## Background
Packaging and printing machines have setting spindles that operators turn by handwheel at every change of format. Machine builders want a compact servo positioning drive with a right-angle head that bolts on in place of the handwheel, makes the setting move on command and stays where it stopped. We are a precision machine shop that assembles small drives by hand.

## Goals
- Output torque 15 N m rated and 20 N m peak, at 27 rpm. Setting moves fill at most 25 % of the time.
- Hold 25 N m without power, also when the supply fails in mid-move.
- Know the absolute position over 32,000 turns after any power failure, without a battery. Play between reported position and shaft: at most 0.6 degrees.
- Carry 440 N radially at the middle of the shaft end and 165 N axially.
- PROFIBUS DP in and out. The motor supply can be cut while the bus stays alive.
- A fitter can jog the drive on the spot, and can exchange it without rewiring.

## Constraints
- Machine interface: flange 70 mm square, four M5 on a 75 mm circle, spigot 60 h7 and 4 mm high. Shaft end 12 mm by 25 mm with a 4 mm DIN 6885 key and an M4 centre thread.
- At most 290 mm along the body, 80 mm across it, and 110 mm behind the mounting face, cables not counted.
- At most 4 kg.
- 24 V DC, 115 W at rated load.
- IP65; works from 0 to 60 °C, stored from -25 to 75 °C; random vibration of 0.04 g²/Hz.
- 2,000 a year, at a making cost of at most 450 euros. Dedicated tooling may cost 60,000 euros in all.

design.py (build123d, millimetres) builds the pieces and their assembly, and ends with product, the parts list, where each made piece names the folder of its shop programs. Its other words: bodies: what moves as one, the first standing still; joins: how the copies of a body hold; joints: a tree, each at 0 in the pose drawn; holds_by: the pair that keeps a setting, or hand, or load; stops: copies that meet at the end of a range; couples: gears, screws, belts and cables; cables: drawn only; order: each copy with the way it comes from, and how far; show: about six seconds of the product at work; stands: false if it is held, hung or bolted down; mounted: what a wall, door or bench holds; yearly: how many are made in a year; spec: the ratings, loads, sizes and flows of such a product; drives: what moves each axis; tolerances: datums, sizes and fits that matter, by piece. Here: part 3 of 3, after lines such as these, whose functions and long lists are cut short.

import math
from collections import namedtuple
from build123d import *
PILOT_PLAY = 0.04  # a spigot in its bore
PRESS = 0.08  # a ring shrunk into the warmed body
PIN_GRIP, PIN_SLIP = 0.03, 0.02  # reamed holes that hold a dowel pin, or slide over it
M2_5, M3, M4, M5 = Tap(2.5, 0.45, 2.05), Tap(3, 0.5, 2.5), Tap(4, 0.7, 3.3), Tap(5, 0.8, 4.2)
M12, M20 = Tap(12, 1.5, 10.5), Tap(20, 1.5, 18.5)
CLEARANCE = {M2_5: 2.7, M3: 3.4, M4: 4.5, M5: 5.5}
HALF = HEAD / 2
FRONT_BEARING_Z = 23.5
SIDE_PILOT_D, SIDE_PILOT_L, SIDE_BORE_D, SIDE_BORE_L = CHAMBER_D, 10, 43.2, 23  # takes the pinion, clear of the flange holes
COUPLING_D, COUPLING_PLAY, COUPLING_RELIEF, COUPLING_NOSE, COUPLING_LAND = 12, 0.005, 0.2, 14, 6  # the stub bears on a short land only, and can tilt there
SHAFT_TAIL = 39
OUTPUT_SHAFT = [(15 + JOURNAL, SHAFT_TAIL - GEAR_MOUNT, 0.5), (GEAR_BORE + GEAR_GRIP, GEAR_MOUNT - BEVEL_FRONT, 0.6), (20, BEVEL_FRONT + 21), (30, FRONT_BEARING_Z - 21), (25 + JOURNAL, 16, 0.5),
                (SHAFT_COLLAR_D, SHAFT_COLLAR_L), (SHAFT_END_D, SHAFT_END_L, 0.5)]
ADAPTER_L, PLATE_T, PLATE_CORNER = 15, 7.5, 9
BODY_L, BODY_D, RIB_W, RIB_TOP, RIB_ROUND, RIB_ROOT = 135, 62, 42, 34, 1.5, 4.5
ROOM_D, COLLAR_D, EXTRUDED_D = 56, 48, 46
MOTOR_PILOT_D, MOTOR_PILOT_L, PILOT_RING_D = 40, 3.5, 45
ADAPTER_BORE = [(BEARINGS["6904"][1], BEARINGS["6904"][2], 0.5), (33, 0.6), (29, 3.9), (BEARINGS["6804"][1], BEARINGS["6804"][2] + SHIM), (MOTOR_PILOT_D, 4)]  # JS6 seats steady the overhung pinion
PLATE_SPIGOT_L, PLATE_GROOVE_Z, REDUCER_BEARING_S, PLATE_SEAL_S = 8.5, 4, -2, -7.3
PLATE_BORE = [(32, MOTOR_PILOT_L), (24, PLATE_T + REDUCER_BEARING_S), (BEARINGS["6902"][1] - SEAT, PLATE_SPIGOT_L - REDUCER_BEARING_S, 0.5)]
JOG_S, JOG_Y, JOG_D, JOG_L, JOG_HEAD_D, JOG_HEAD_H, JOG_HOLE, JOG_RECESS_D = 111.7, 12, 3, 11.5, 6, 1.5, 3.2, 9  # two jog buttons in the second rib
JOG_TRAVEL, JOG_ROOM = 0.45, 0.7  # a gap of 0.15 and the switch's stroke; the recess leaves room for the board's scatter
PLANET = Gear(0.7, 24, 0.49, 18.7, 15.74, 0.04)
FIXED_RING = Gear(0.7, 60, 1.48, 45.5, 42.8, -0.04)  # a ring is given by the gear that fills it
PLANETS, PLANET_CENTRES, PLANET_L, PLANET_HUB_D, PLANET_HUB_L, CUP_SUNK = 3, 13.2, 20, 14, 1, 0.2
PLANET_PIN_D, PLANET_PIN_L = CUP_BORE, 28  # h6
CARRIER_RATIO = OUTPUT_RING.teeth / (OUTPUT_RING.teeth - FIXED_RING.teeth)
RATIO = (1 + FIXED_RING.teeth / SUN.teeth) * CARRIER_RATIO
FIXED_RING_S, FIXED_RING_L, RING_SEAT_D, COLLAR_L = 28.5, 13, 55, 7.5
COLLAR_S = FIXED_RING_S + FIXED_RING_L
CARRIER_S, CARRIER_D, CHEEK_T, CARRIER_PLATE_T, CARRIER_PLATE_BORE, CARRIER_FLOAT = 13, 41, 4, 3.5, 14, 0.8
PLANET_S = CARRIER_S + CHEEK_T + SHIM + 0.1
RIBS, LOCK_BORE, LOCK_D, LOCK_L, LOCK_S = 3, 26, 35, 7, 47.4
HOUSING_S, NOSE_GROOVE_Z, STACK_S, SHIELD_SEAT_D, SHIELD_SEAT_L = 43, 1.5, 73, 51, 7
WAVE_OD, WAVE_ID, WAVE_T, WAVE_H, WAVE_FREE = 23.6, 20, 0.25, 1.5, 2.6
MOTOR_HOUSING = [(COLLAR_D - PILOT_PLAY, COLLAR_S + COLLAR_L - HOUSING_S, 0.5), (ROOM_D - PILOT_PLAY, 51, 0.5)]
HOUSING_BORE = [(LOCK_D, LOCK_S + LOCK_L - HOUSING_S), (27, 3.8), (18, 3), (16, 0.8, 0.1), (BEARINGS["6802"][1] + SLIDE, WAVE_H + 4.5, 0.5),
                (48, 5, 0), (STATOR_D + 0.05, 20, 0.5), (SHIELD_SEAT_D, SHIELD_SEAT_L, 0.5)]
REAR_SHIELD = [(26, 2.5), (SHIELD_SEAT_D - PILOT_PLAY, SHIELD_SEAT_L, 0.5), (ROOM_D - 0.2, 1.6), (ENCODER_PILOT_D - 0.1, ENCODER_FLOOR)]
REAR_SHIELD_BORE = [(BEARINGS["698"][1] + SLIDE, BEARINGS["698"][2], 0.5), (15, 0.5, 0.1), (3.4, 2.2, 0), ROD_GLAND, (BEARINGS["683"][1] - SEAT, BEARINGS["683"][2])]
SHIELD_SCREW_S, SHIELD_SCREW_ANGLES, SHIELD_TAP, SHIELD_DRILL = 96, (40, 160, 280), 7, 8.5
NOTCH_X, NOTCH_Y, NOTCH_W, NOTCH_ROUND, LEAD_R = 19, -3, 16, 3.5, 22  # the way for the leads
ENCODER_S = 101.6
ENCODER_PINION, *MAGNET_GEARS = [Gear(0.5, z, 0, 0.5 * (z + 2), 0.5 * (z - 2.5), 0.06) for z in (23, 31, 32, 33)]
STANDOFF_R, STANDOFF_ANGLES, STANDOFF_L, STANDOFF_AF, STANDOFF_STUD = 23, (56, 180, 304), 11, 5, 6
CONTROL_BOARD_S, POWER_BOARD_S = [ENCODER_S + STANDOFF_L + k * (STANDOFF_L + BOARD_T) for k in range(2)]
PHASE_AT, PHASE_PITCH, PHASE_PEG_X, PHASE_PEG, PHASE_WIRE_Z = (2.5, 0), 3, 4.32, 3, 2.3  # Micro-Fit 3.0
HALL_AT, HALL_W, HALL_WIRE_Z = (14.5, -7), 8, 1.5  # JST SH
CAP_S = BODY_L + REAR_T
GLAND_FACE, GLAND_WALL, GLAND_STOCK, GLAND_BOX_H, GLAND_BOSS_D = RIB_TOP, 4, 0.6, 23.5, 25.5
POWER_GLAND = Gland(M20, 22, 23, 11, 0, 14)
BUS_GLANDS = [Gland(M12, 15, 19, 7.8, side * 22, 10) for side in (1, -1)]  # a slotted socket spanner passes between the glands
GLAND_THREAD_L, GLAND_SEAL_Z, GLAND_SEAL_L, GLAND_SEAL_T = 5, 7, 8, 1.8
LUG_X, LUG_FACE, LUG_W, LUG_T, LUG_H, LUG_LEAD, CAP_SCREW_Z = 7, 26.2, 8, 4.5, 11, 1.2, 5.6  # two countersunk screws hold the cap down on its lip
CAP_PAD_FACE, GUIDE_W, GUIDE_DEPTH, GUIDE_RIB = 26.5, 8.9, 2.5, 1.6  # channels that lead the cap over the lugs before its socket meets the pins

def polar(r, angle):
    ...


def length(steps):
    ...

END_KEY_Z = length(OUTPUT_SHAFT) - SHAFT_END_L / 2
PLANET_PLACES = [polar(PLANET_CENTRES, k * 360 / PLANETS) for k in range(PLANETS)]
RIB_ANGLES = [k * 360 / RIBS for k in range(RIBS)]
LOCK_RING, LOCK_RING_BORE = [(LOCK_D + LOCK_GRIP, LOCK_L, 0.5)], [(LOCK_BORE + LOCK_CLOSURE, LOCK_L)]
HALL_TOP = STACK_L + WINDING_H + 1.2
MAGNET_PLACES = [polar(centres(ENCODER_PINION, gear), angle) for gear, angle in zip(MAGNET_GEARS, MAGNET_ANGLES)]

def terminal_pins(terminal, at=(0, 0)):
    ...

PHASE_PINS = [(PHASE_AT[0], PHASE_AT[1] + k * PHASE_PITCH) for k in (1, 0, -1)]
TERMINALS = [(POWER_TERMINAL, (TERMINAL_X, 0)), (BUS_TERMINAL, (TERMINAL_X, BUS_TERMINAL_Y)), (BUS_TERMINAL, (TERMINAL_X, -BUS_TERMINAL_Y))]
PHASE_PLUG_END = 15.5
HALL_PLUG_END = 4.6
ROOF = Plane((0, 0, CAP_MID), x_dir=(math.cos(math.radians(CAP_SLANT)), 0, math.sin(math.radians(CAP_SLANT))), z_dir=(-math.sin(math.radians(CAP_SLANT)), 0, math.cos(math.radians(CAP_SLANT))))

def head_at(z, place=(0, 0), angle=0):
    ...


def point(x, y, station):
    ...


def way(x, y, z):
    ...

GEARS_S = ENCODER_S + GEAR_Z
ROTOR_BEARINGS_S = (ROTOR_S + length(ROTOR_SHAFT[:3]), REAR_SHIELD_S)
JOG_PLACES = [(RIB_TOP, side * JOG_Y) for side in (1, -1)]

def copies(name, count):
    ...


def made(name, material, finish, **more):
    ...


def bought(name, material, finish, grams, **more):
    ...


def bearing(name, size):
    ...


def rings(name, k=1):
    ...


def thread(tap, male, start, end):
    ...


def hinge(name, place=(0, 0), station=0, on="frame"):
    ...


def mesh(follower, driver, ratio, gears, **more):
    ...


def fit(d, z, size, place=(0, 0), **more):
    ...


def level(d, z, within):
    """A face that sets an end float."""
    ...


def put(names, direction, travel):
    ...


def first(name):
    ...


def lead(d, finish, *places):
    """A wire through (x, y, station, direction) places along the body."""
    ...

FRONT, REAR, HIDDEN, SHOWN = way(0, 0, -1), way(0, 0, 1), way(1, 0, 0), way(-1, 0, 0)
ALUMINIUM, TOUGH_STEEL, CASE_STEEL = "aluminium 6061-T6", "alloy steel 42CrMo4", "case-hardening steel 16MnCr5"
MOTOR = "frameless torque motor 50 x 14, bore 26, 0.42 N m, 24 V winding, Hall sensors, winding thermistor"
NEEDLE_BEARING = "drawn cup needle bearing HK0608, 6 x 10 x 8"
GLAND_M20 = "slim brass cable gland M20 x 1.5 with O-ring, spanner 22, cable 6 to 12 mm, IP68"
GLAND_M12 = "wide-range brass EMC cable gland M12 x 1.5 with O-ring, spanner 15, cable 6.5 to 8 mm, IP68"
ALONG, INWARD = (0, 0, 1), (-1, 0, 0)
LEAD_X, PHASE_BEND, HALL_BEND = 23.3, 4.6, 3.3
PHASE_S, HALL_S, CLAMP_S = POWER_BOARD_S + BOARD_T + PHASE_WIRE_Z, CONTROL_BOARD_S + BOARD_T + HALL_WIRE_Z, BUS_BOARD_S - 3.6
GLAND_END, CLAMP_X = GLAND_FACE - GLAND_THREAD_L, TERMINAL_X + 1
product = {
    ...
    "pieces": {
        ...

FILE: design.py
        **made("Body", "aluminium 6063-T6", "#2e2d34 anodised aluminium"), **made("Cap", "zinc", "chrome"),
        **made("Output shaft", TOUGH_STEEL, "steel"), **made("Reducer shaft", TOUGH_STEEL, "steel"),
        **made("Fixed ring", TOUGH_STEEL, "steel"), **made("Lock driver", TOUGH_STEEL, "steel"),
        **made("Sun shaft", CASE_STEEL, "steel"), **made("Lock ring", "bearing steel 100Cr6", "steel"), **made("Lock cover", "phosphor bronze", "bronze"),
        **made("Lock spring", "spring steel", "steel"),
        **made("Bevel gear", CASE_STEEL, "steel"), **made("Bevel pinion", CASE_STEEL, "steel"),
        **made("Planet", CASE_STEEL, "steel"), **made("Planet pin", CASE_STEEL, "steel"), **made("Rotor shaft", CASE_STEEL, "steel"),
        **made("Carrier", "free-cutting steel 11SMnPb30", "steel"), **made("Carrier plate", "free-cutting steel 11SMnPb30", "steel"),
        **made("Encoder rod", "stainless steel 303", "stainless steel"), **made("Encoder carrier", "PBT-GF30", "black plastic"),
        **made("Encoder pinion", "PA6", "grey plastic"), **made("Magnet gear 31", "PA6", "grey plastic"),
        **made("Magnet gear 32", "PA6", "grey plastic"), **made("Magnet gear 33", "PA6", "grey plastic"),
        **made("Spacer plate", "acetal (POM)", "white plastic"), **made("Jog plunger", "acetal (POM)", "white plastic"), **made("Jog membrane", "rubber EPDM", "black rubber"),
        **made("Control board", "FR4", "green"), **made("Power board", "FR4", "green"), **made("Bus board", "FR4", "green"),
        **made("Thermal pad", "silicone", "#8fa6c4 rubber"), **made("Cap gasket", "foam", "black rubber"),
        **made("Type label", "PET", "#e4e4ea plastic"), **made("Side label", "PET", "#101014 plastic"),
        "Motor stator": bought(MOTOR, "laminated silicon steel", "steel", 69.3),
        "Motor windings": bought(MOTOR, "copper, potted", "copper", 43),
        "Motor rotor": bought(MOTOR, "steel ring with neodymium magnets", "nickel", 48.8),
        "Motor Hall board": bought(MOTOR, "glass-epoxy board", "green", 2),
        **{f"Output bearing {ring} ring": bought("sealed ball bearing 6005-2RS, 25 x 47 x 12", "bearing steel 100Cr6", "bright steel", grams) for ring, grams in (("inner", 27), ("outer", 51))},
        "Output bearing seal": bought("sealed ball bearing 6005-2RS, 25 x 47 x 12", "rubber NBR", "#b5382c rubber", 1),
        **{f"Pinion bearing {ring} ring": bought("sealed ball bearing 6904-2RS, 20 x 37 x 9", "bearing steel 100Cr6", "bright steel", grams) for ring, grams in (("inner", 12), ("outer", 25))},
        **bearing("Tail", 6902), **bearing("Shank", 6804), **bearing("Reducer", 6902),
        **bearing("Carrier", 686), **bearing("Front rotor", 6802), **bearing("Rear rotor", 698), **bearing("Rod", 683),
        "Planet bearing cup": bought(NEEDLE_BEARING, "case-hardened sheet steel", "bright steel", 1.16),
        "Planet bearing needles": bought(NEEDLE_BEARING, "bearing steel 100Cr6 needles in a steel cage", "bright steel", 0.95),
        "Lock roller": bought("cylindrical roller DIN 5402 4 x 6", "bearing steel 100Cr6, 60 HRC", "bright steel", 0.58),
        "Reducer bore circlip": bought("bore circlip DIN 472 28 x 1.2, groove 29.4 x 1.3", "spring steel", "blackened steel", 1.8, flexible=True),
        "Lock circlip": bought("bore circlip DIN 472 35 x 1.5, groove 37 x 1.6", "spring steel", "blackened steel", 3.3, flexible=True),
        "Output shaft circlip": bought("shaft circlip DIN 471 25 x 1.2, groove 23.9 x 1.3", "spring steel", "blackened steel", 1.84, flexible=True),
        "Output bore circlip": bought("bore circlip DIN 472 47 x 1.75, groove 49.5 x 1.85", "spring steel", "blackened steel", 6.5, flexible=True),
        "Pinion circlip": bought("shaft circlip DIN 471 20 x 1.2, groove 19 x 1.3", "spring steel", "blackened steel", 1.3, flexible=True),
        **{name: bought("shaft circlip DIN 471 15 x 1, groove 14.3 x 1.1", "spring steel", "blackened steel", 0.7, flexible=True) for name in ("Tail circlip", "Reducer circlip")},
        "Output key": bought("parallel key DIN6885 A 4 x 4 x 20, steel C45", "steel C45", "bright steel", 2.4),
        "Coupling key": bought("parallel key DIN6885 A 4 x 4 x 28, steel C45", "steel C45", "bright steel", 3.4),
        "Gear key": bought("parallel key DIN6885 A 5 x 5 x 16, steel C45", "steel C45", "bright steel", 2.9),
        "Gear shim": bought("shim ring 15 x 21 x 0.5, steel, DIN 988", "steel", "bright steel", 0.7),
        "Pinion shim": bought("shim ring 20 x 28 x 0.5, steel, DIN 988", "steel", "bright steel", 1.2),
        "Planet washer": bought("shim ring 6 x 12 x 0.5, steel, DIN 988", "steel", "bright steel", 0.3),
        "Wave washer": bought(f"wave spring washer for a 24 mm bearing, {WAVE_OD} x {WAVE_ID} x {WAVE_T}, free height {WAVE_FREE}, 24 N at {WAVE_H}", "spring steel", "blackened steel", 0.25, flexible=True),
        "Cross pin": bought("hardened dowel pin 3 m6 x 8, steel, ISO 8734", "hardened steel, 60 HRC", "bright steel", 0.4),
        "Encoder axle": {"bought": "ISO2338 2x6"}, "Lock pin": {"bought": "ISO2338 2x6"},
        "Encoder magnet": {"bought": "MAGNET 4x2"},  # magnetised across the diameter
        "Cover O-ring": {"bought": "ORING 41x1.5"}, "Adapter O-ring": {"bought": "ORING 41x1.5"},
        "Pilot O-ring": {"bought": "ORING 45x1.5"}, "Nose O-ring": {"bought": "ORING 45x1.5"}, "Rod O-ring": {"bought": "ORING 3x1"}, "Body O-ring": {"bought": "ORING 53x1.5"},
        "Reducer shaft seal": bought("rotary shaft seal 15 x 24 x 4, type G, nbr", "rubber NBR", "black rubber", 1.6),
        "Rotor shaft seal": bought("rotary shaft seal 12 x 18 x 3, type G, nbr", "rubber NBR", "black rubber", 0.8),
        **{name: {"bought": "ISO4762 M4x16", "finish": "zinc steel"} for name in ("Cover screw, thread lock", "Flange screw, thread lock", "Front plate screw, thread lock")},
        "Adapter screw, thread lock": {"bought": "ISO4762 M5x16"},
        "Carrier screw, thread lock": {"bought": "ISO10642 M3x10"}, "Shield screw, thread lock": {"bought": "ISO10642 M2.5x8"}, "Rod screw, thread lock": {"bought": "ISO4026 M3x4"},
        "Motor screw": bought("sealing socket cap screw M5 x 16, O-ring under the head, locking patch", "stainless steel A2", "stainless steel", 4, threads=[thread(M5, True, 0, -16)]),
        "Rear plate screw": bought("sealing socket cap screw M3 x 8, O-ring under the head, locking patch", "stainless steel A2", "stainless steel", 0.8, threads=[thread(M3, True, 0, -8)]),
        "Cap screw": bought("sealing countersunk socket screw M3 x 8, O-ring under the head, locking patch", "stainless steel A2", "stainless steel", 0.5, threads=[thread(M3, True, -1.9, -8)]),
        "Power board screw, thread lock": {"bought": "ISO7045 M2.5x6"}, "Bus board screw, thread lock": {"bought": "ISO7045 M2.5x6"},
        "Spacer screw, thread lock": {"bought": "ISO7045 M2.5x12"},
        "Earth screw": {"bought": "ISO7045 M4x6"},
        "Earth washer": bought("serrated lock washer DIN 6798 A 4.3", "spring steel", "zinc steel", 0.15),
        "Standoff, thread lock": bought("male-female hexagon standoff M2.5 x 11 + 6, 5 across flats, brass", "brass", "brass", 1.9,
                           threads=[thread(M2_5, True, 0, -STANDOFF_STUD), thread(M2_5, False, STANDOFF_L, STANDOFF_L - STANDOFF_STUD)]),
        **{name: bought("socket strip 2x11, 2.54 mm pitch, 3 A a pin", "PBT with gilded bronze contacts", "black plastic", 1.9) for name in ("Control socket", "Bus socket")},
        "Stacking header": bought("board stacker, male 2x11, 2.54 mm pitch, 3 A a pin", "PBT with gilded brass pins", "black plastic", 3.1),
        "Phase socket": bought("Micro-Fit 3.0 header, 3 poles, right angle, 8.5 A", "PA6 with tinned pins", "black plastic", 0.8),
        "Phase plug": bought("Micro-Fit 3.0 plug, 3 poles, keyed, 8.5 A", "PA6 with tinned contacts", "black plastic", 0.7),
        "Hall socket": bought("JST SH header, 6 poles, side entry", "PA6 with tinned pins", "white plastic", 0.1),
        "Hall plug": bought("JST SH plug, 6 poles, keyed", "PA6 with tinned contacts", "white plastic", 0.1),
        "Power terminal": bought("screw terminal MKDSN 1.5/3, 5 mm pitch, 3 poles, 13.5 A", "PA6 with brass clamps", "green plastic", 3.3),
        "Bus terminal": bought("screw terminal MKDS 1/2, 3.5 mm pitch, 2 poles, 13.5 A", "PA6 with brass clamps", "green plastic", 1.3),
        "Power gland": bought(GLAND_M20, "brass", "nickel-plated", 39, threads=[thread(M20, True, 0, -GLAND_THREAD_L)]),
        "Bus gland": bought(GLAND_M12, "brass", "nickel-plated", 15, threads=[thread(M12, True, 0, -GLAND_THREAD_L)]),
        "Power gland seal": bought(GLAND_M20, "rubber NBR", "black rubber", 0.7), "Bus gland seal": bought(GLAND_M12, "rubber NBR", "black rubber", 0.5),
    },
    "bodies": {
        "frame": ["Head housing-1"],
        "output": ["Output shaft-1", "Output key-1", "Gear key-1", "Bevel gear-1", "Gear shim-1", "Output bearing inner ring-1", "Tail bearing inner ring-1", "Output shaft circlip-1", "Tail circlip-1"],
        "reducer": ["Reducer shaft-1", "Bevel pinion-1", *copies("Pinion shim", 2), "Pinion bearing inner ring-1", "Shank bearing inner ring-1", "Pinion circlip-1", "Coupling key-1", "Reducer circlip-1",
                    "Reducer bearing inner ring-1", "Carrier bearing outer ring-1", "Rod screw, thread lock-1", "Encoder rod-1", "Rod bearing inner ring-1", "Encoder pinion-1", "Encoder magnet-4"],
        "carrier": ["Carrier-1", "Carrier plate-1", "Carrier bearing inner ring-1", *copies("Carrier screw, thread lock", PLANETS), *copies("Planet pin", PLANETS),
                    *copies("Planet washer", 2 * PLANETS), *copies("Planet bearing needles", 2 * PLANETS)],
        **{f"planet {k}": [f"Planet-{k}", f"Planet bearing cup-{2 * k - 1}", f"Planet bearing cup-{2 * k}"] for k in (1, 2, 3)},
        "rotor": ["Rotor shaft-1", "Motor rotor-1", "Front rotor bearing inner ring-1", "Rear rotor bearing inner ring-1", "Lock driver-1",
                  "Sun shaft-1", *copies("Lock roller", 2 * RIBS), *copies("Lock spring", RIBS)],
        **{f"counter {k + 1}": [f"Magnet gear {gear.teeth}-1", f"Encoder magnet-{k + 1}"] for k, gear in enumerate(MAGNET_GEARS)},
        **{f"jog {k}": [f"Jog plunger-{k}"] for k in (1, 2)},
    },
    "joins": [
        ["Output bearing inner ring-1", "Output shaft-1", "press"], ["Output bearing outer ring-1", "Head housing-1", "press"],
        ["Tail bearing inner ring-1", "Output shaft-1", "press"], ["Bevel gear-1", "Output shaft-1", "press"],
        ["Output key-1", "Output shaft-1", "press"], ["Gear key-1", "Output shaft-1", "press"], ["Coupling key-1", "Reducer shaft-1", "press"],  # tight in P9 keyways, drawn at size
        ["Pinion bearing inner ring-1", "Bevel pinion-1", "press"], ["Shank bearing inner ring-1", "Bevel pinion-1", "press"],
        ["Reducer bearing outer ring-1", "Front plate-1", "press"], ["Reducer shaft seal-1", "Front plate-1", "press"],
        ["Fixed ring-1", "Body-1", "press"], *[[pin, "Body-1", "press"] for pin in copies("Cross pin", 2)],
        *[[pin, "Carrier-1", "press"] for pin in copies("Planet pin", PLANETS)], ["Carrier bearing inner ring-1", "Carrier-1", "press"],
        *[[cup, f"Planet-{k // 2 + 1}", "press"] for k, cup in enumerate(copies("Planet bearing cup", 2 * PLANETS))],
        ["Lock ring-1", "Motor housing-1", "press"], ["Lock pin-1", "Motor housing-1", "press"], ["Rotor shaft seal-1", "Motor housing-1", "press"], ["Rod bearing outer ring-1", "Rear shield-1", "press"],
        ["Front rotor bearing inner ring-1", "Rotor shaft-1", "press"], ["Rear rotor bearing inner ring-1", "Rotor shaft-1", "press"],
        ["Motor rotor-1", "Rotor shaft-1", "glue"], ["Motor stator-1", "Motor housing-1", "glue"],
        *[[axle, "Encoder carrier-1", "glue"] for axle in copies("Encoder axle", len(MAGNET_GEARS))], ["Encoder pinion-1", "Encoder rod-1", "glue"],
        *[[f"Encoder magnet-{k + 1}", f"Magnet gear {gear.teeth}-1", "glue"] for k, gear in enumerate(MAGNET_GEARS)], ["Encoder magnet-4", "Encoder pinion-1", "glue"],
        *[[name, "Control board-1", "solder"] for name in ("Control socket-1", "Hall socket-1")],
        *[[name, "Power board-1", "solder"] for name in ("Stacking header-1", "Phase socket-1")],
        *[[name, "Bus board-1", "solder"] for name in ("Bus socket-1", "Power terminal-1", *copies("Bus terminal", 2))],
        ["Hall plug-1", "Hall socket-1", "press"], ["Phase plug-1", "Phase socket-1", "press"],  # the phase plug latches; the catch on its socket is left out
        ["Thermal pad-1", "Rear plate-1", "glue"],  # it clings by its tacky face
        ["Cap gasket-1", "Cap-1", "glue"], *[[label, "Body-1", "glue"] for label in ("Type label-1", *copies("Side label", 2), "Jog membrane-1")],
    ],

    "joints": [
        {"name": "output", "type": "hinge", "on": "frame", "moves": "output", "at": list(head_at(FRONT_BEARING_Z).position), "axis": SHOWN},
        hinge("reducer"), hinge("carrier", station=CARRIER_S), hinge("rotor", station=STACK_S),
        *[hinge(f"planet {k + 1}", place, PLANET_S + PLANET_L / 2, "carrier") for k, place in enumerate(PLANET_PLACES)],
        *[hinge(f"counter {k + 1}", place, GEARS_S) for k, place in enumerate(MAGNET_PLACES)],
        *[{"name": f"jog {k}", "type": "slide", "on": "frame", "moves": f"jog {k}", "at": point(*place, JOG_S), "axis": SHOWN, "range": [0, JOG_TRAVEL], "holds_by": "hand"}
          for k, place in enumerate(JOG_PLACES, 1)],
    ],
    "stops": [{"joint": f"jog {k}", "at": end, "between": [f"Jog plunger-{k}", other]} for k in (1, 2) for end, other in ((0, "Jog membrane-1"), (JOG_TRAVEL, "Control board-1"))],
    "couples": [
        mesh("reducer", "output", 1, ["Bevel pinion-1", "Bevel gear-1"]),
        mesh("carrier", "reducer", CARRIER_RATIO, ["Planet-1", "Reducer shaft-1"], planet=True),
        *[mesh(f"planet {k}", "carrier", -FIXED_RING.teeth / PLANET.teeth, [f"Planet-{k}", "Fixed ring-1"], planet=True) for k in (1, 2, 3)],
        mesh("rotor", "carrier", RATIO / CARRIER_RATIO, ["Sun shaft-1", "Planet-1"], planet=True),
        *[mesh(f"counter {k}", "reducer", -ENCODER_PINION.teeth / gear.teeth, [f"Magnet gear {gear.teeth}-1", "Encoder pinion-1"]) for k, gear in enumerate(MAGNET_GEARS, 1)],
    ],
    # Rated for setting moves, S3 25 %: about 40 W of loss while it runs at 15 N m. The winding's thermistor and the bridge's stop longer runs.
    "drives": [{"joint": "output", "by": ["Motor stator-1", "Motor rotor-1"], "rated": 15, "peak": 20, "speed": 162, "brake": False}],
    # Motor rail: 24 V, 4.8 A rated, 8 A peak, from the power cable to pole 3 of the power terminal, through fuse and stack pins to the power board's bridge.
    #   A stop button outside cuts this rail; the logic stays alive, and the roller lock holds the load, so there is no brake.
    # Logic rail: 24 V, 0.1 A, from pole 1; a converter on the bus board makes 3.3 V for processor, memory, encoder and Hall sensors. Pole 2 is 0 V.
    # Bus rail: 5 V, 0.1 A, isolated, from a second converter on the bus board, for the transceiver and the termination.
    # Gate rail: 12 V, 20 mA, from a regulator on the power board.
    # Motor: three half bridges on the power board, by three phase leads and the phase plug. Hall sensors and winding thermistor: control board, by the ribbon and the Hall plug.
    # Encoder: four angle chips under the control board. The bridge's thermistor and shunt: power board, by the stack pins.
    # Jog buttons: under the control board's flat, pressed by the two plungers.
    # Bus in and out: two bus terminals in the cap, PROFIBUS DP on isolated RS-485.
    "cables": [
        *[lead(1.4, colour, (math.sqrt(LEAD_R**2 - y**2), y, STACK_S + HALL_TOP, ALONG), (LEAD_X - 0.4, y, ENCODER_S, ALONG), (LEAD_X, y, CONTROL_BOARD_S - 4, ALONG),
               (LEAD_X, y, PHASE_S - PHASE_BEND, ALONG), (LEAD_X - PHASE_BEND, y, PHASE_S, INWARD), (PHASE_AT[0] + PHASE_PLUG_END, y, PHASE_S, INWARD))
          for colour, (_, y) in zip(("red plastic", "yellow plastic", "blue plastic"), PHASE_PINS[::-1])],
        lead(0.9, "grey plastic", (math.sqrt(LEAD_R**2 - HALL_AT[1] ** 2), HALL_AT[1], STACK_S + HALL_TOP, ALONG), (LEAD_X - 0.6, HALL_AT[1], ENCODER_S, ALONG),
             (LEAD_X - 0.4, HALL_AT[1], HALL_S - HALL_BEND, ALONG), (LEAD_X - 0.4 - HALL_BEND, HALL_AT[1], HALL_S, INWARD), (HALL_AT[0] + HALL_PLUG_END, HALL_AT[1], HALL_S, INWARD)),
        *[lead(gland.cable, colour, (GLAND_FACE + gland.height + 12, gland.y, CAP_S + gland.z, INWARD), (GLAND_END, gland.y, CAP_S + gland.z, INWARD))
          for gland, colour in zip((POWER_GLAND, *BUS_GLANDS), ("grey rubber", "violet rubber", "violet rubber"))],
        *[lead(2.2, colour, (GLAND_END, pin[1] / 2, CAP_S + POWER_GLAND.z - 2, INWARD), (CLAMP_X + 3, pin[1], CLAMP_S, INWARD), (CLAMP_X, pin[1], CLAMP_S, INWARD))
          for colour, pin in zip(("brown plastic", "blue plastic", "red plastic"), terminal_pins(*TERMINALS[0]))],
        *[lead(1.3, colour, (GLAND_END, 0.95 * gland.y + 0.6 * (pin[1] - place[1]), CAP_S + gland.z - 1, INWARD), (CLAMP_X + 3, pin[1], CLAMP_S, INWARD), (CLAMP_X, pin[1], CLAMP_S, INWARD))
          for gland, (terminal, place) in zip(BUS_GLANDS, TERMINALS[1:]) for colour, pin in zip(("green plastic", "red plastic"), terminal_pins(terminal, place))],
    ],
    "order": [
        first("Body-1"),
        put(copies("Cross pin", 2), HIDDEN, 12), put("Fixed ring-1", FRONT, 45),
        {"group": "rotor", "steps": [first("Rotor shaft-1"), put("Motor rotor-1", REAR, 30), put(rings("Rear rotor"), REAR, 10), put(rings("Front rotor"), FRONT, 22)]},
        {"group": "rear shield", "steps": [first("Rear shield-1"), put("Rod O-ring-1", REAR, 6), put(rings("Rod"), REAR, 5)]},
        {"group": "sun", "steps": [first("Sun shaft-1"), *[put(f"Lock spring-{k}", way(*polar(1, rib + 90), 0), 12) for k, rib in enumerate(RIB_ANGLES, 1)]]},
        {"group": "encoder carrier", "steps": [first("Encoder carrier-1"), put(copies("Encoder axle", len(MAGNET_GEARS)), REAR, 8)]},
        *[{"group": f"counter {k}", "steps": [first(f"Magnet gear {gear.teeth}-1"), put(f"Encoder magnet-{k}", REAR, 4)]} for k, gear in enumerate(MAGNET_GEARS, 1)],
        {"group": "rod", "steps": [first("Encoder rod-1"), put("Encoder pinion-1", REAR, 6), put("Encoder magnet-4", REAR, 4)]},
        {"group": "control board", "steps": [first("Control board-1"), put(["Control socket-1", "Hall socket-1"], REAR, 6)]},
        {"group": "power board", "steps": [first("Power board-1"), put(["Stacking header-1", "Phase socket-1"], REAR, 12)]},
        {"group": "motor", "steps": [
            first("Motor housing-1"), put("Lock pin-1", FRONT, 18), put("Lock ring-1", FRONT, 14), put("Rotor shaft seal-1", FRONT, 20), put(["Motor stator-1", "Motor windings-1", "Motor Hall board-1"], REAR, 34),
            put("Wave washer-1", REAR, 40), put("@rotor", REAR, 52), put("@rear shield", REAR, 12),
            *[put(f"Shield screw, thread lock-{k}", way(*polar(1, angle), 0), 10) for k, angle in enumerate(SHIELD_SCREW_ANGLES, 1)],
            put("Lock driver-1", FRONT, 16), put("@sun", FRONT, 12), put(copies("Lock roller", 2 * RIBS), FRONT, 35),
            put("Lock cover-1", FRONT, 28), put("Lock circlip-1", FRONT, 28), put("Nose O-ring-1", FRONT, 28),
            put("@encoder carrier", REAR, 5), put("@rod", REAR, 126), *[put(f"@counter {k}", REAR, 8) for k in (1, 2, 3)],
            put("Spacer plate-1", REAR, 4), put(copies("Spacer screw, thread lock", 3), REAR, 14), put(copies("Standoff, thread lock", 3), REAR, 16),
            put("@control board", REAR, 5), put(copies("Standoff, thread lock", 6)[3:], REAR, 10), put("Hall plug-1", HIDDEN, 10),
            put("@power board", REAR, 12), put(copies("Power board screw, thread lock", 3), REAR, 8), put("Phase plug-1", HIDDEN, 18)]},
        put("@motor", REAR, 154), put("Motor screw-1", HIDDEN, 18),
        *[{"group": f"planet {k}", "steps": [first(f"Planet-{k}"), *[put([f"Planet bearing cup-{n}", f"Planet bearing needles-{n}"], side, 10) for n, side in ((2 * k - 1, FRONT), (2 * k, REAR))]]}
          for k in (1, 2, 3)],
        {"group": "carrier", "steps": [first("Carrier-1"), put(rings("Carrier"), FRONT, 8), put(copies("Planet pin", PLANETS), REAR, 32), put(copies("Planet washer", PLANETS), REAR, 28),
                                       *[put(f"@planet {k}", REAR, 28) for k in (1, 2, 3)], put(copies("Planet washer", 2 * PLANETS)[PLANETS:], REAR, 8),
                                       put("Carrier plate-1", REAR, 8), put(copies("Carrier screw, thread lock", PLANETS), REAR, 12)]},
        put("@carrier", FRONT, 60),
        {"group": "front plate", "steps": [first("Front plate-1"), put("Body O-ring-1", REAR, 10), put(rings("Reducer"), REAR, 12), put("Reducer bore circlip-1", REAR, 6), put("Reducer shaft-1", REAR, 48),
                                           put("Reducer circlip-1", FRONT, 38), put("Reducer shaft seal-1", FRONT, 36), put("Coupling key-1", SHOWN, 6)]},
        put("@front plate", FRONT, 46), put(copies("Front plate screw, thread lock", 4), FRONT, 20), put("Rod screw, thread lock-1", HIDDEN, 8),
        {"group": "pinion", "steps": [first("Bevel pinion-1"), put("Pinion shim-1", REAR, 28), put(rings("Pinion"), REAR, 28)]},
        {"group": "adapter", "steps": [first("Adapter-1"), put("Adapter O-ring-1", FRONT, 8), put("@pinion", FRONT, 28), put(rings("Shank"), REAR, 14), put("Pinion shim-2", REAR, 8),
                                       put("Pinion circlip-1", REAR, 8), put("Pilot O-ring-1", REAR, 4)]},
        {"group": "output shaft", "steps": [first("Output shaft-1"), put([*rings("Output"), *copies("Output bearing seal", 2)], SHOWN, 48), put("Output shaft circlip-1", SHOWN, 35),
                                            put(["Gear key-1", "Output key-1"], REAR, 6)]},
        {"group": "head", "steps": [first("Head housing-1"), put("@output shaft", SHOWN, 82), put("Output bore circlip-1", SHOWN, 35), put("Bevel gear-1", HIDDEN, 28),
                                    put("Gear shim-1", HIDDEN, 12), put(rings("Tail"), HIDDEN, 12), put("Tail circlip-1", HIDDEN, 5),
                                    {"group": "cover", "steps": [first("Back cover-1"), put("Cover O-ring-1", SHOWN, 8)]}, put("@cover", HIDDEN, 16), put(copies("Cover screw, thread lock", 4), HIDDEN, 20),
                                    put("@adapter", REAR, 24), put(copies("Adapter screw, thread lock", 4), REAR, 26)]},
        put("@head", FRONT, 32), put(copies("Flange screw, thread lock", 4), REAR, 20),
        {"group": "rear plate", "steps": [first("Rear plate-1"), put("Body O-ring-2", FRONT, 6), put("Thermal pad-1", FRONT, 4)]},
        put("@rear plate", REAR, 20), put(copies("Rear plate screw", 4), REAR, 14),
        {"group": "bus board", "steps": [first("Bus board-1"), put(["Bus socket-1", "Power terminal-1", *copies("Bus terminal", 2)], FRONT, 6)]},
        {"group": "cap", "steps": [first("Cap-1"), put("Cap gasket-1", FRONT, 3), put(["Power gland-1", "Power gland seal-1"], HIDDEN, 8),
                                   *[put([f"Bus gland-{k}", f"Bus gland seal-{k}"], HIDDEN, 8) for k in (1, 2)],
                                   put("@bus board", FRONT, 14), put(copies("Bus board screw, thread lock", 2), FRONT, 16)]},
        put("@cap", REAR, 20), put("Cap screw-1", way(0, 1, 0), 10), put("Cap screw-2", way(0, -1, 0), 10),
        put(copies("Jog plunger", 2), HIDDEN, 14), put("Jog membrane-1", HIDDEN, 3), put("Earth washer-1", way(*ROOF.z_dir), 4), put("Earth screw-1", way(*ROOF.z_dir), 9),
        put("Type label-1", SHOWN, 3), put("Side label-1", way(0, 1, 0), 8), put("Side label-2", way(0, -1, 0), 8),
    ],
    "tolerances": {
        "Body": {"general": "ISO 2768-mK", "datums": [[0, (ROOM_D + BODY_D) / 4, 0], [0, ROOM_D / 2, PLATE_SPIGOT_L / 2]],
                 "features": [fit(ROOM_D, PLATE_SPIGOT_L / 2, "H7", ra=1.6), fit(RING_SEAT_D, COLLAR_S - 3, "H7", position=0.03), fit(COLLAR_D, COLLAR_S + COLLAR_L / 2, "H7", position=0.04),
                              fit(ROOM_D, STACK_S, "H7", position=0.05), level(COLLAR_D + 4, COLLAR_S + COLLAR_L, 0.1)]},
        "Front plate": {"general": "ISO 2768-mK", "datums": [[0, (ROOM_D + BODY_D) / 4, 0], [0, (ROOM_D - PILOT_PLAY) / 2, PLATE_GROOVE_Z / 2]],
                        "features": [fit(ROOM_D - PILOT_PLAY, PLATE_GROOVE_Z / 2, "h7"), fit(PLATE_BORE[-1][0], 0, "H6", position=0.02, ra=0.8), level(26, REDUCER_BEARING_S, 0.05),
                                     fit(MOTOR_PILOT_D - PILOT_PLAY, -PLATE_T - MOTOR_PILOT_L / 2, "h7", position=0.04)]},
        "Adapter": {"general": "ISO 2768-mK", "datums": [[0, HALF - 5, 0], [0, (SIDE_PILOT_D - PILOT_PLAY) / 2, -2]],
                    "features": [fit(SIDE_PILOT_D - PILOT_PLAY, -2, "h7"), fit(ADAPTER_BORE[0][0], -5, "JS6", position=0.02, ra=0.8), fit(ADAPTER_BORE[3][0], 7, "JS6", position=0.04, ra=0.8),
                                 fit(MOTOR_PILOT_D, ADAPTER_L - 2, "H7", position=0.04)]},
        "Motor housing": {"general": "ISO 2768-mK", "datums": [[0, (COLLAR_D + ROOM_D) / 4, MOTOR_HOUSING[0][1]], [0, MOTOR_HOUSING[1][0] / 2, STACK_S - HOUSING_S]],
                          "features": [fit(MOTOR_HOUSING[1][0], STACK_S - HOUSING_S, "h7"), fit(LOCK_D, LOCK_S + LOCK_L / 2 - HOUSING_S, "H6", position=0.04),
                                       fit(HOUSING_BORE[4][0], ROTOR_BEARINGS_S[0] + 2 - HOUSING_S, "H7", position=0.02, ra=0.8), level(LOCK_D - 4, length(HOUSING_BORE[:1]), 0.05),
                                       fit(SHIELD_SEAT_D, length(MOTOR_HOUSING) - 1.5, "H7", position=0.02), level(WAVE_ID, length(HOUSING_BORE[:4]), 0.05), level(SHIELD_SEAT_D + 2.5, length(MOTOR_HOUSING), 0.05)]},
        "Rear shield": {"general": "ISO 2768-mK", "datums": [[0, SHIELD_SEAT_D / 2 + 1.2, length(REAR_SHIELD[:2])], [0, REAR_SHIELD[1][0] / 2, 4]],
                        "features": [fit(REAR_SHIELD[1][0], 4, "h7"), fit(REAR_SHIELD_BORE[0][0], 3, "H7", position=0.02, ra=0.8), level(17, length(REAR_SHIELD_BORE[:1]), 0.05)]},
        "Reducer shaft": {"general": "ISO 2768-mK", "features": [fit(COUPLING_D - COUPLING_PLAY, COUPLING_NOSE + COUPLING_LAND / 2, "js5")]},
        "Fixed ring": {"general": "ISO 2768-mK", "features": [fit(RING_SEAT_D + PRESS, FIXED_RING_L / 4, "js6")]},
        "Lock ring": {"general": "ISO 2768-mK", "features": [fit(LOCK_RING[0][0], LOCK_L / 2, "js6"), fit(LOCK_RING_BORE[0][0], LOCK_L / 2, "H6")]},
        "Cap": {"general": "ISO 2768-mK", "features": [fit(CLEARANCE[M3], CAP_SCREW_Z, "H12", (LUG_X, side * (CAP_PAD_FACE + 0.5)), position=0.1) for side in (1, -1)]},
        "Carrier": {"general": "ISO 2768-mK", "features": [fit(PLANET_PIN_D - PIN_GRIP, CHEEK_T / 2, "H7", place, position=0.02) for place in PLANET_PLACES]},
        "Carrier plate": {"general": "ISO 2768-mK", "features": [fit(PLANET_PIN_D + PIN_SLIP, CARRIER_PLATE_T / 2, "H7", place, position=0.02) for place in PLANET_PLACES]},
    },
    "show": [{"move": {"output": 360}, "seconds": 2.4}, {"move": {"output": 180}, "seconds": 1.4}, {"move": {"output": 450}, "seconds": 2}],
    "stands": False,
    "mounted": ["Head housing-1"],
    "spec": {"grams": 3200, "volts": 24, "watts": 115, "ip": 65, "celsius": [-25, 75], "g2_per_hz": 0.04, "mates": [["Head housing-1", "PCD 75"]],
             "loads": [{"joint": "output", "newton_metres": 25},
                       {"on": "Output shaft-1", "newtons": 440, "way": [0, 0, -1], "at": list(head_at(END_KEY_Z - SHAFT_TAIL).position)},
                       {"on": "Output shaft-1", "newtons": 165, "way": HIDDEN, "at": list(head_at(length(OUTPUT_SHAFT) - SHAFT_TAIL).position)}]},
}
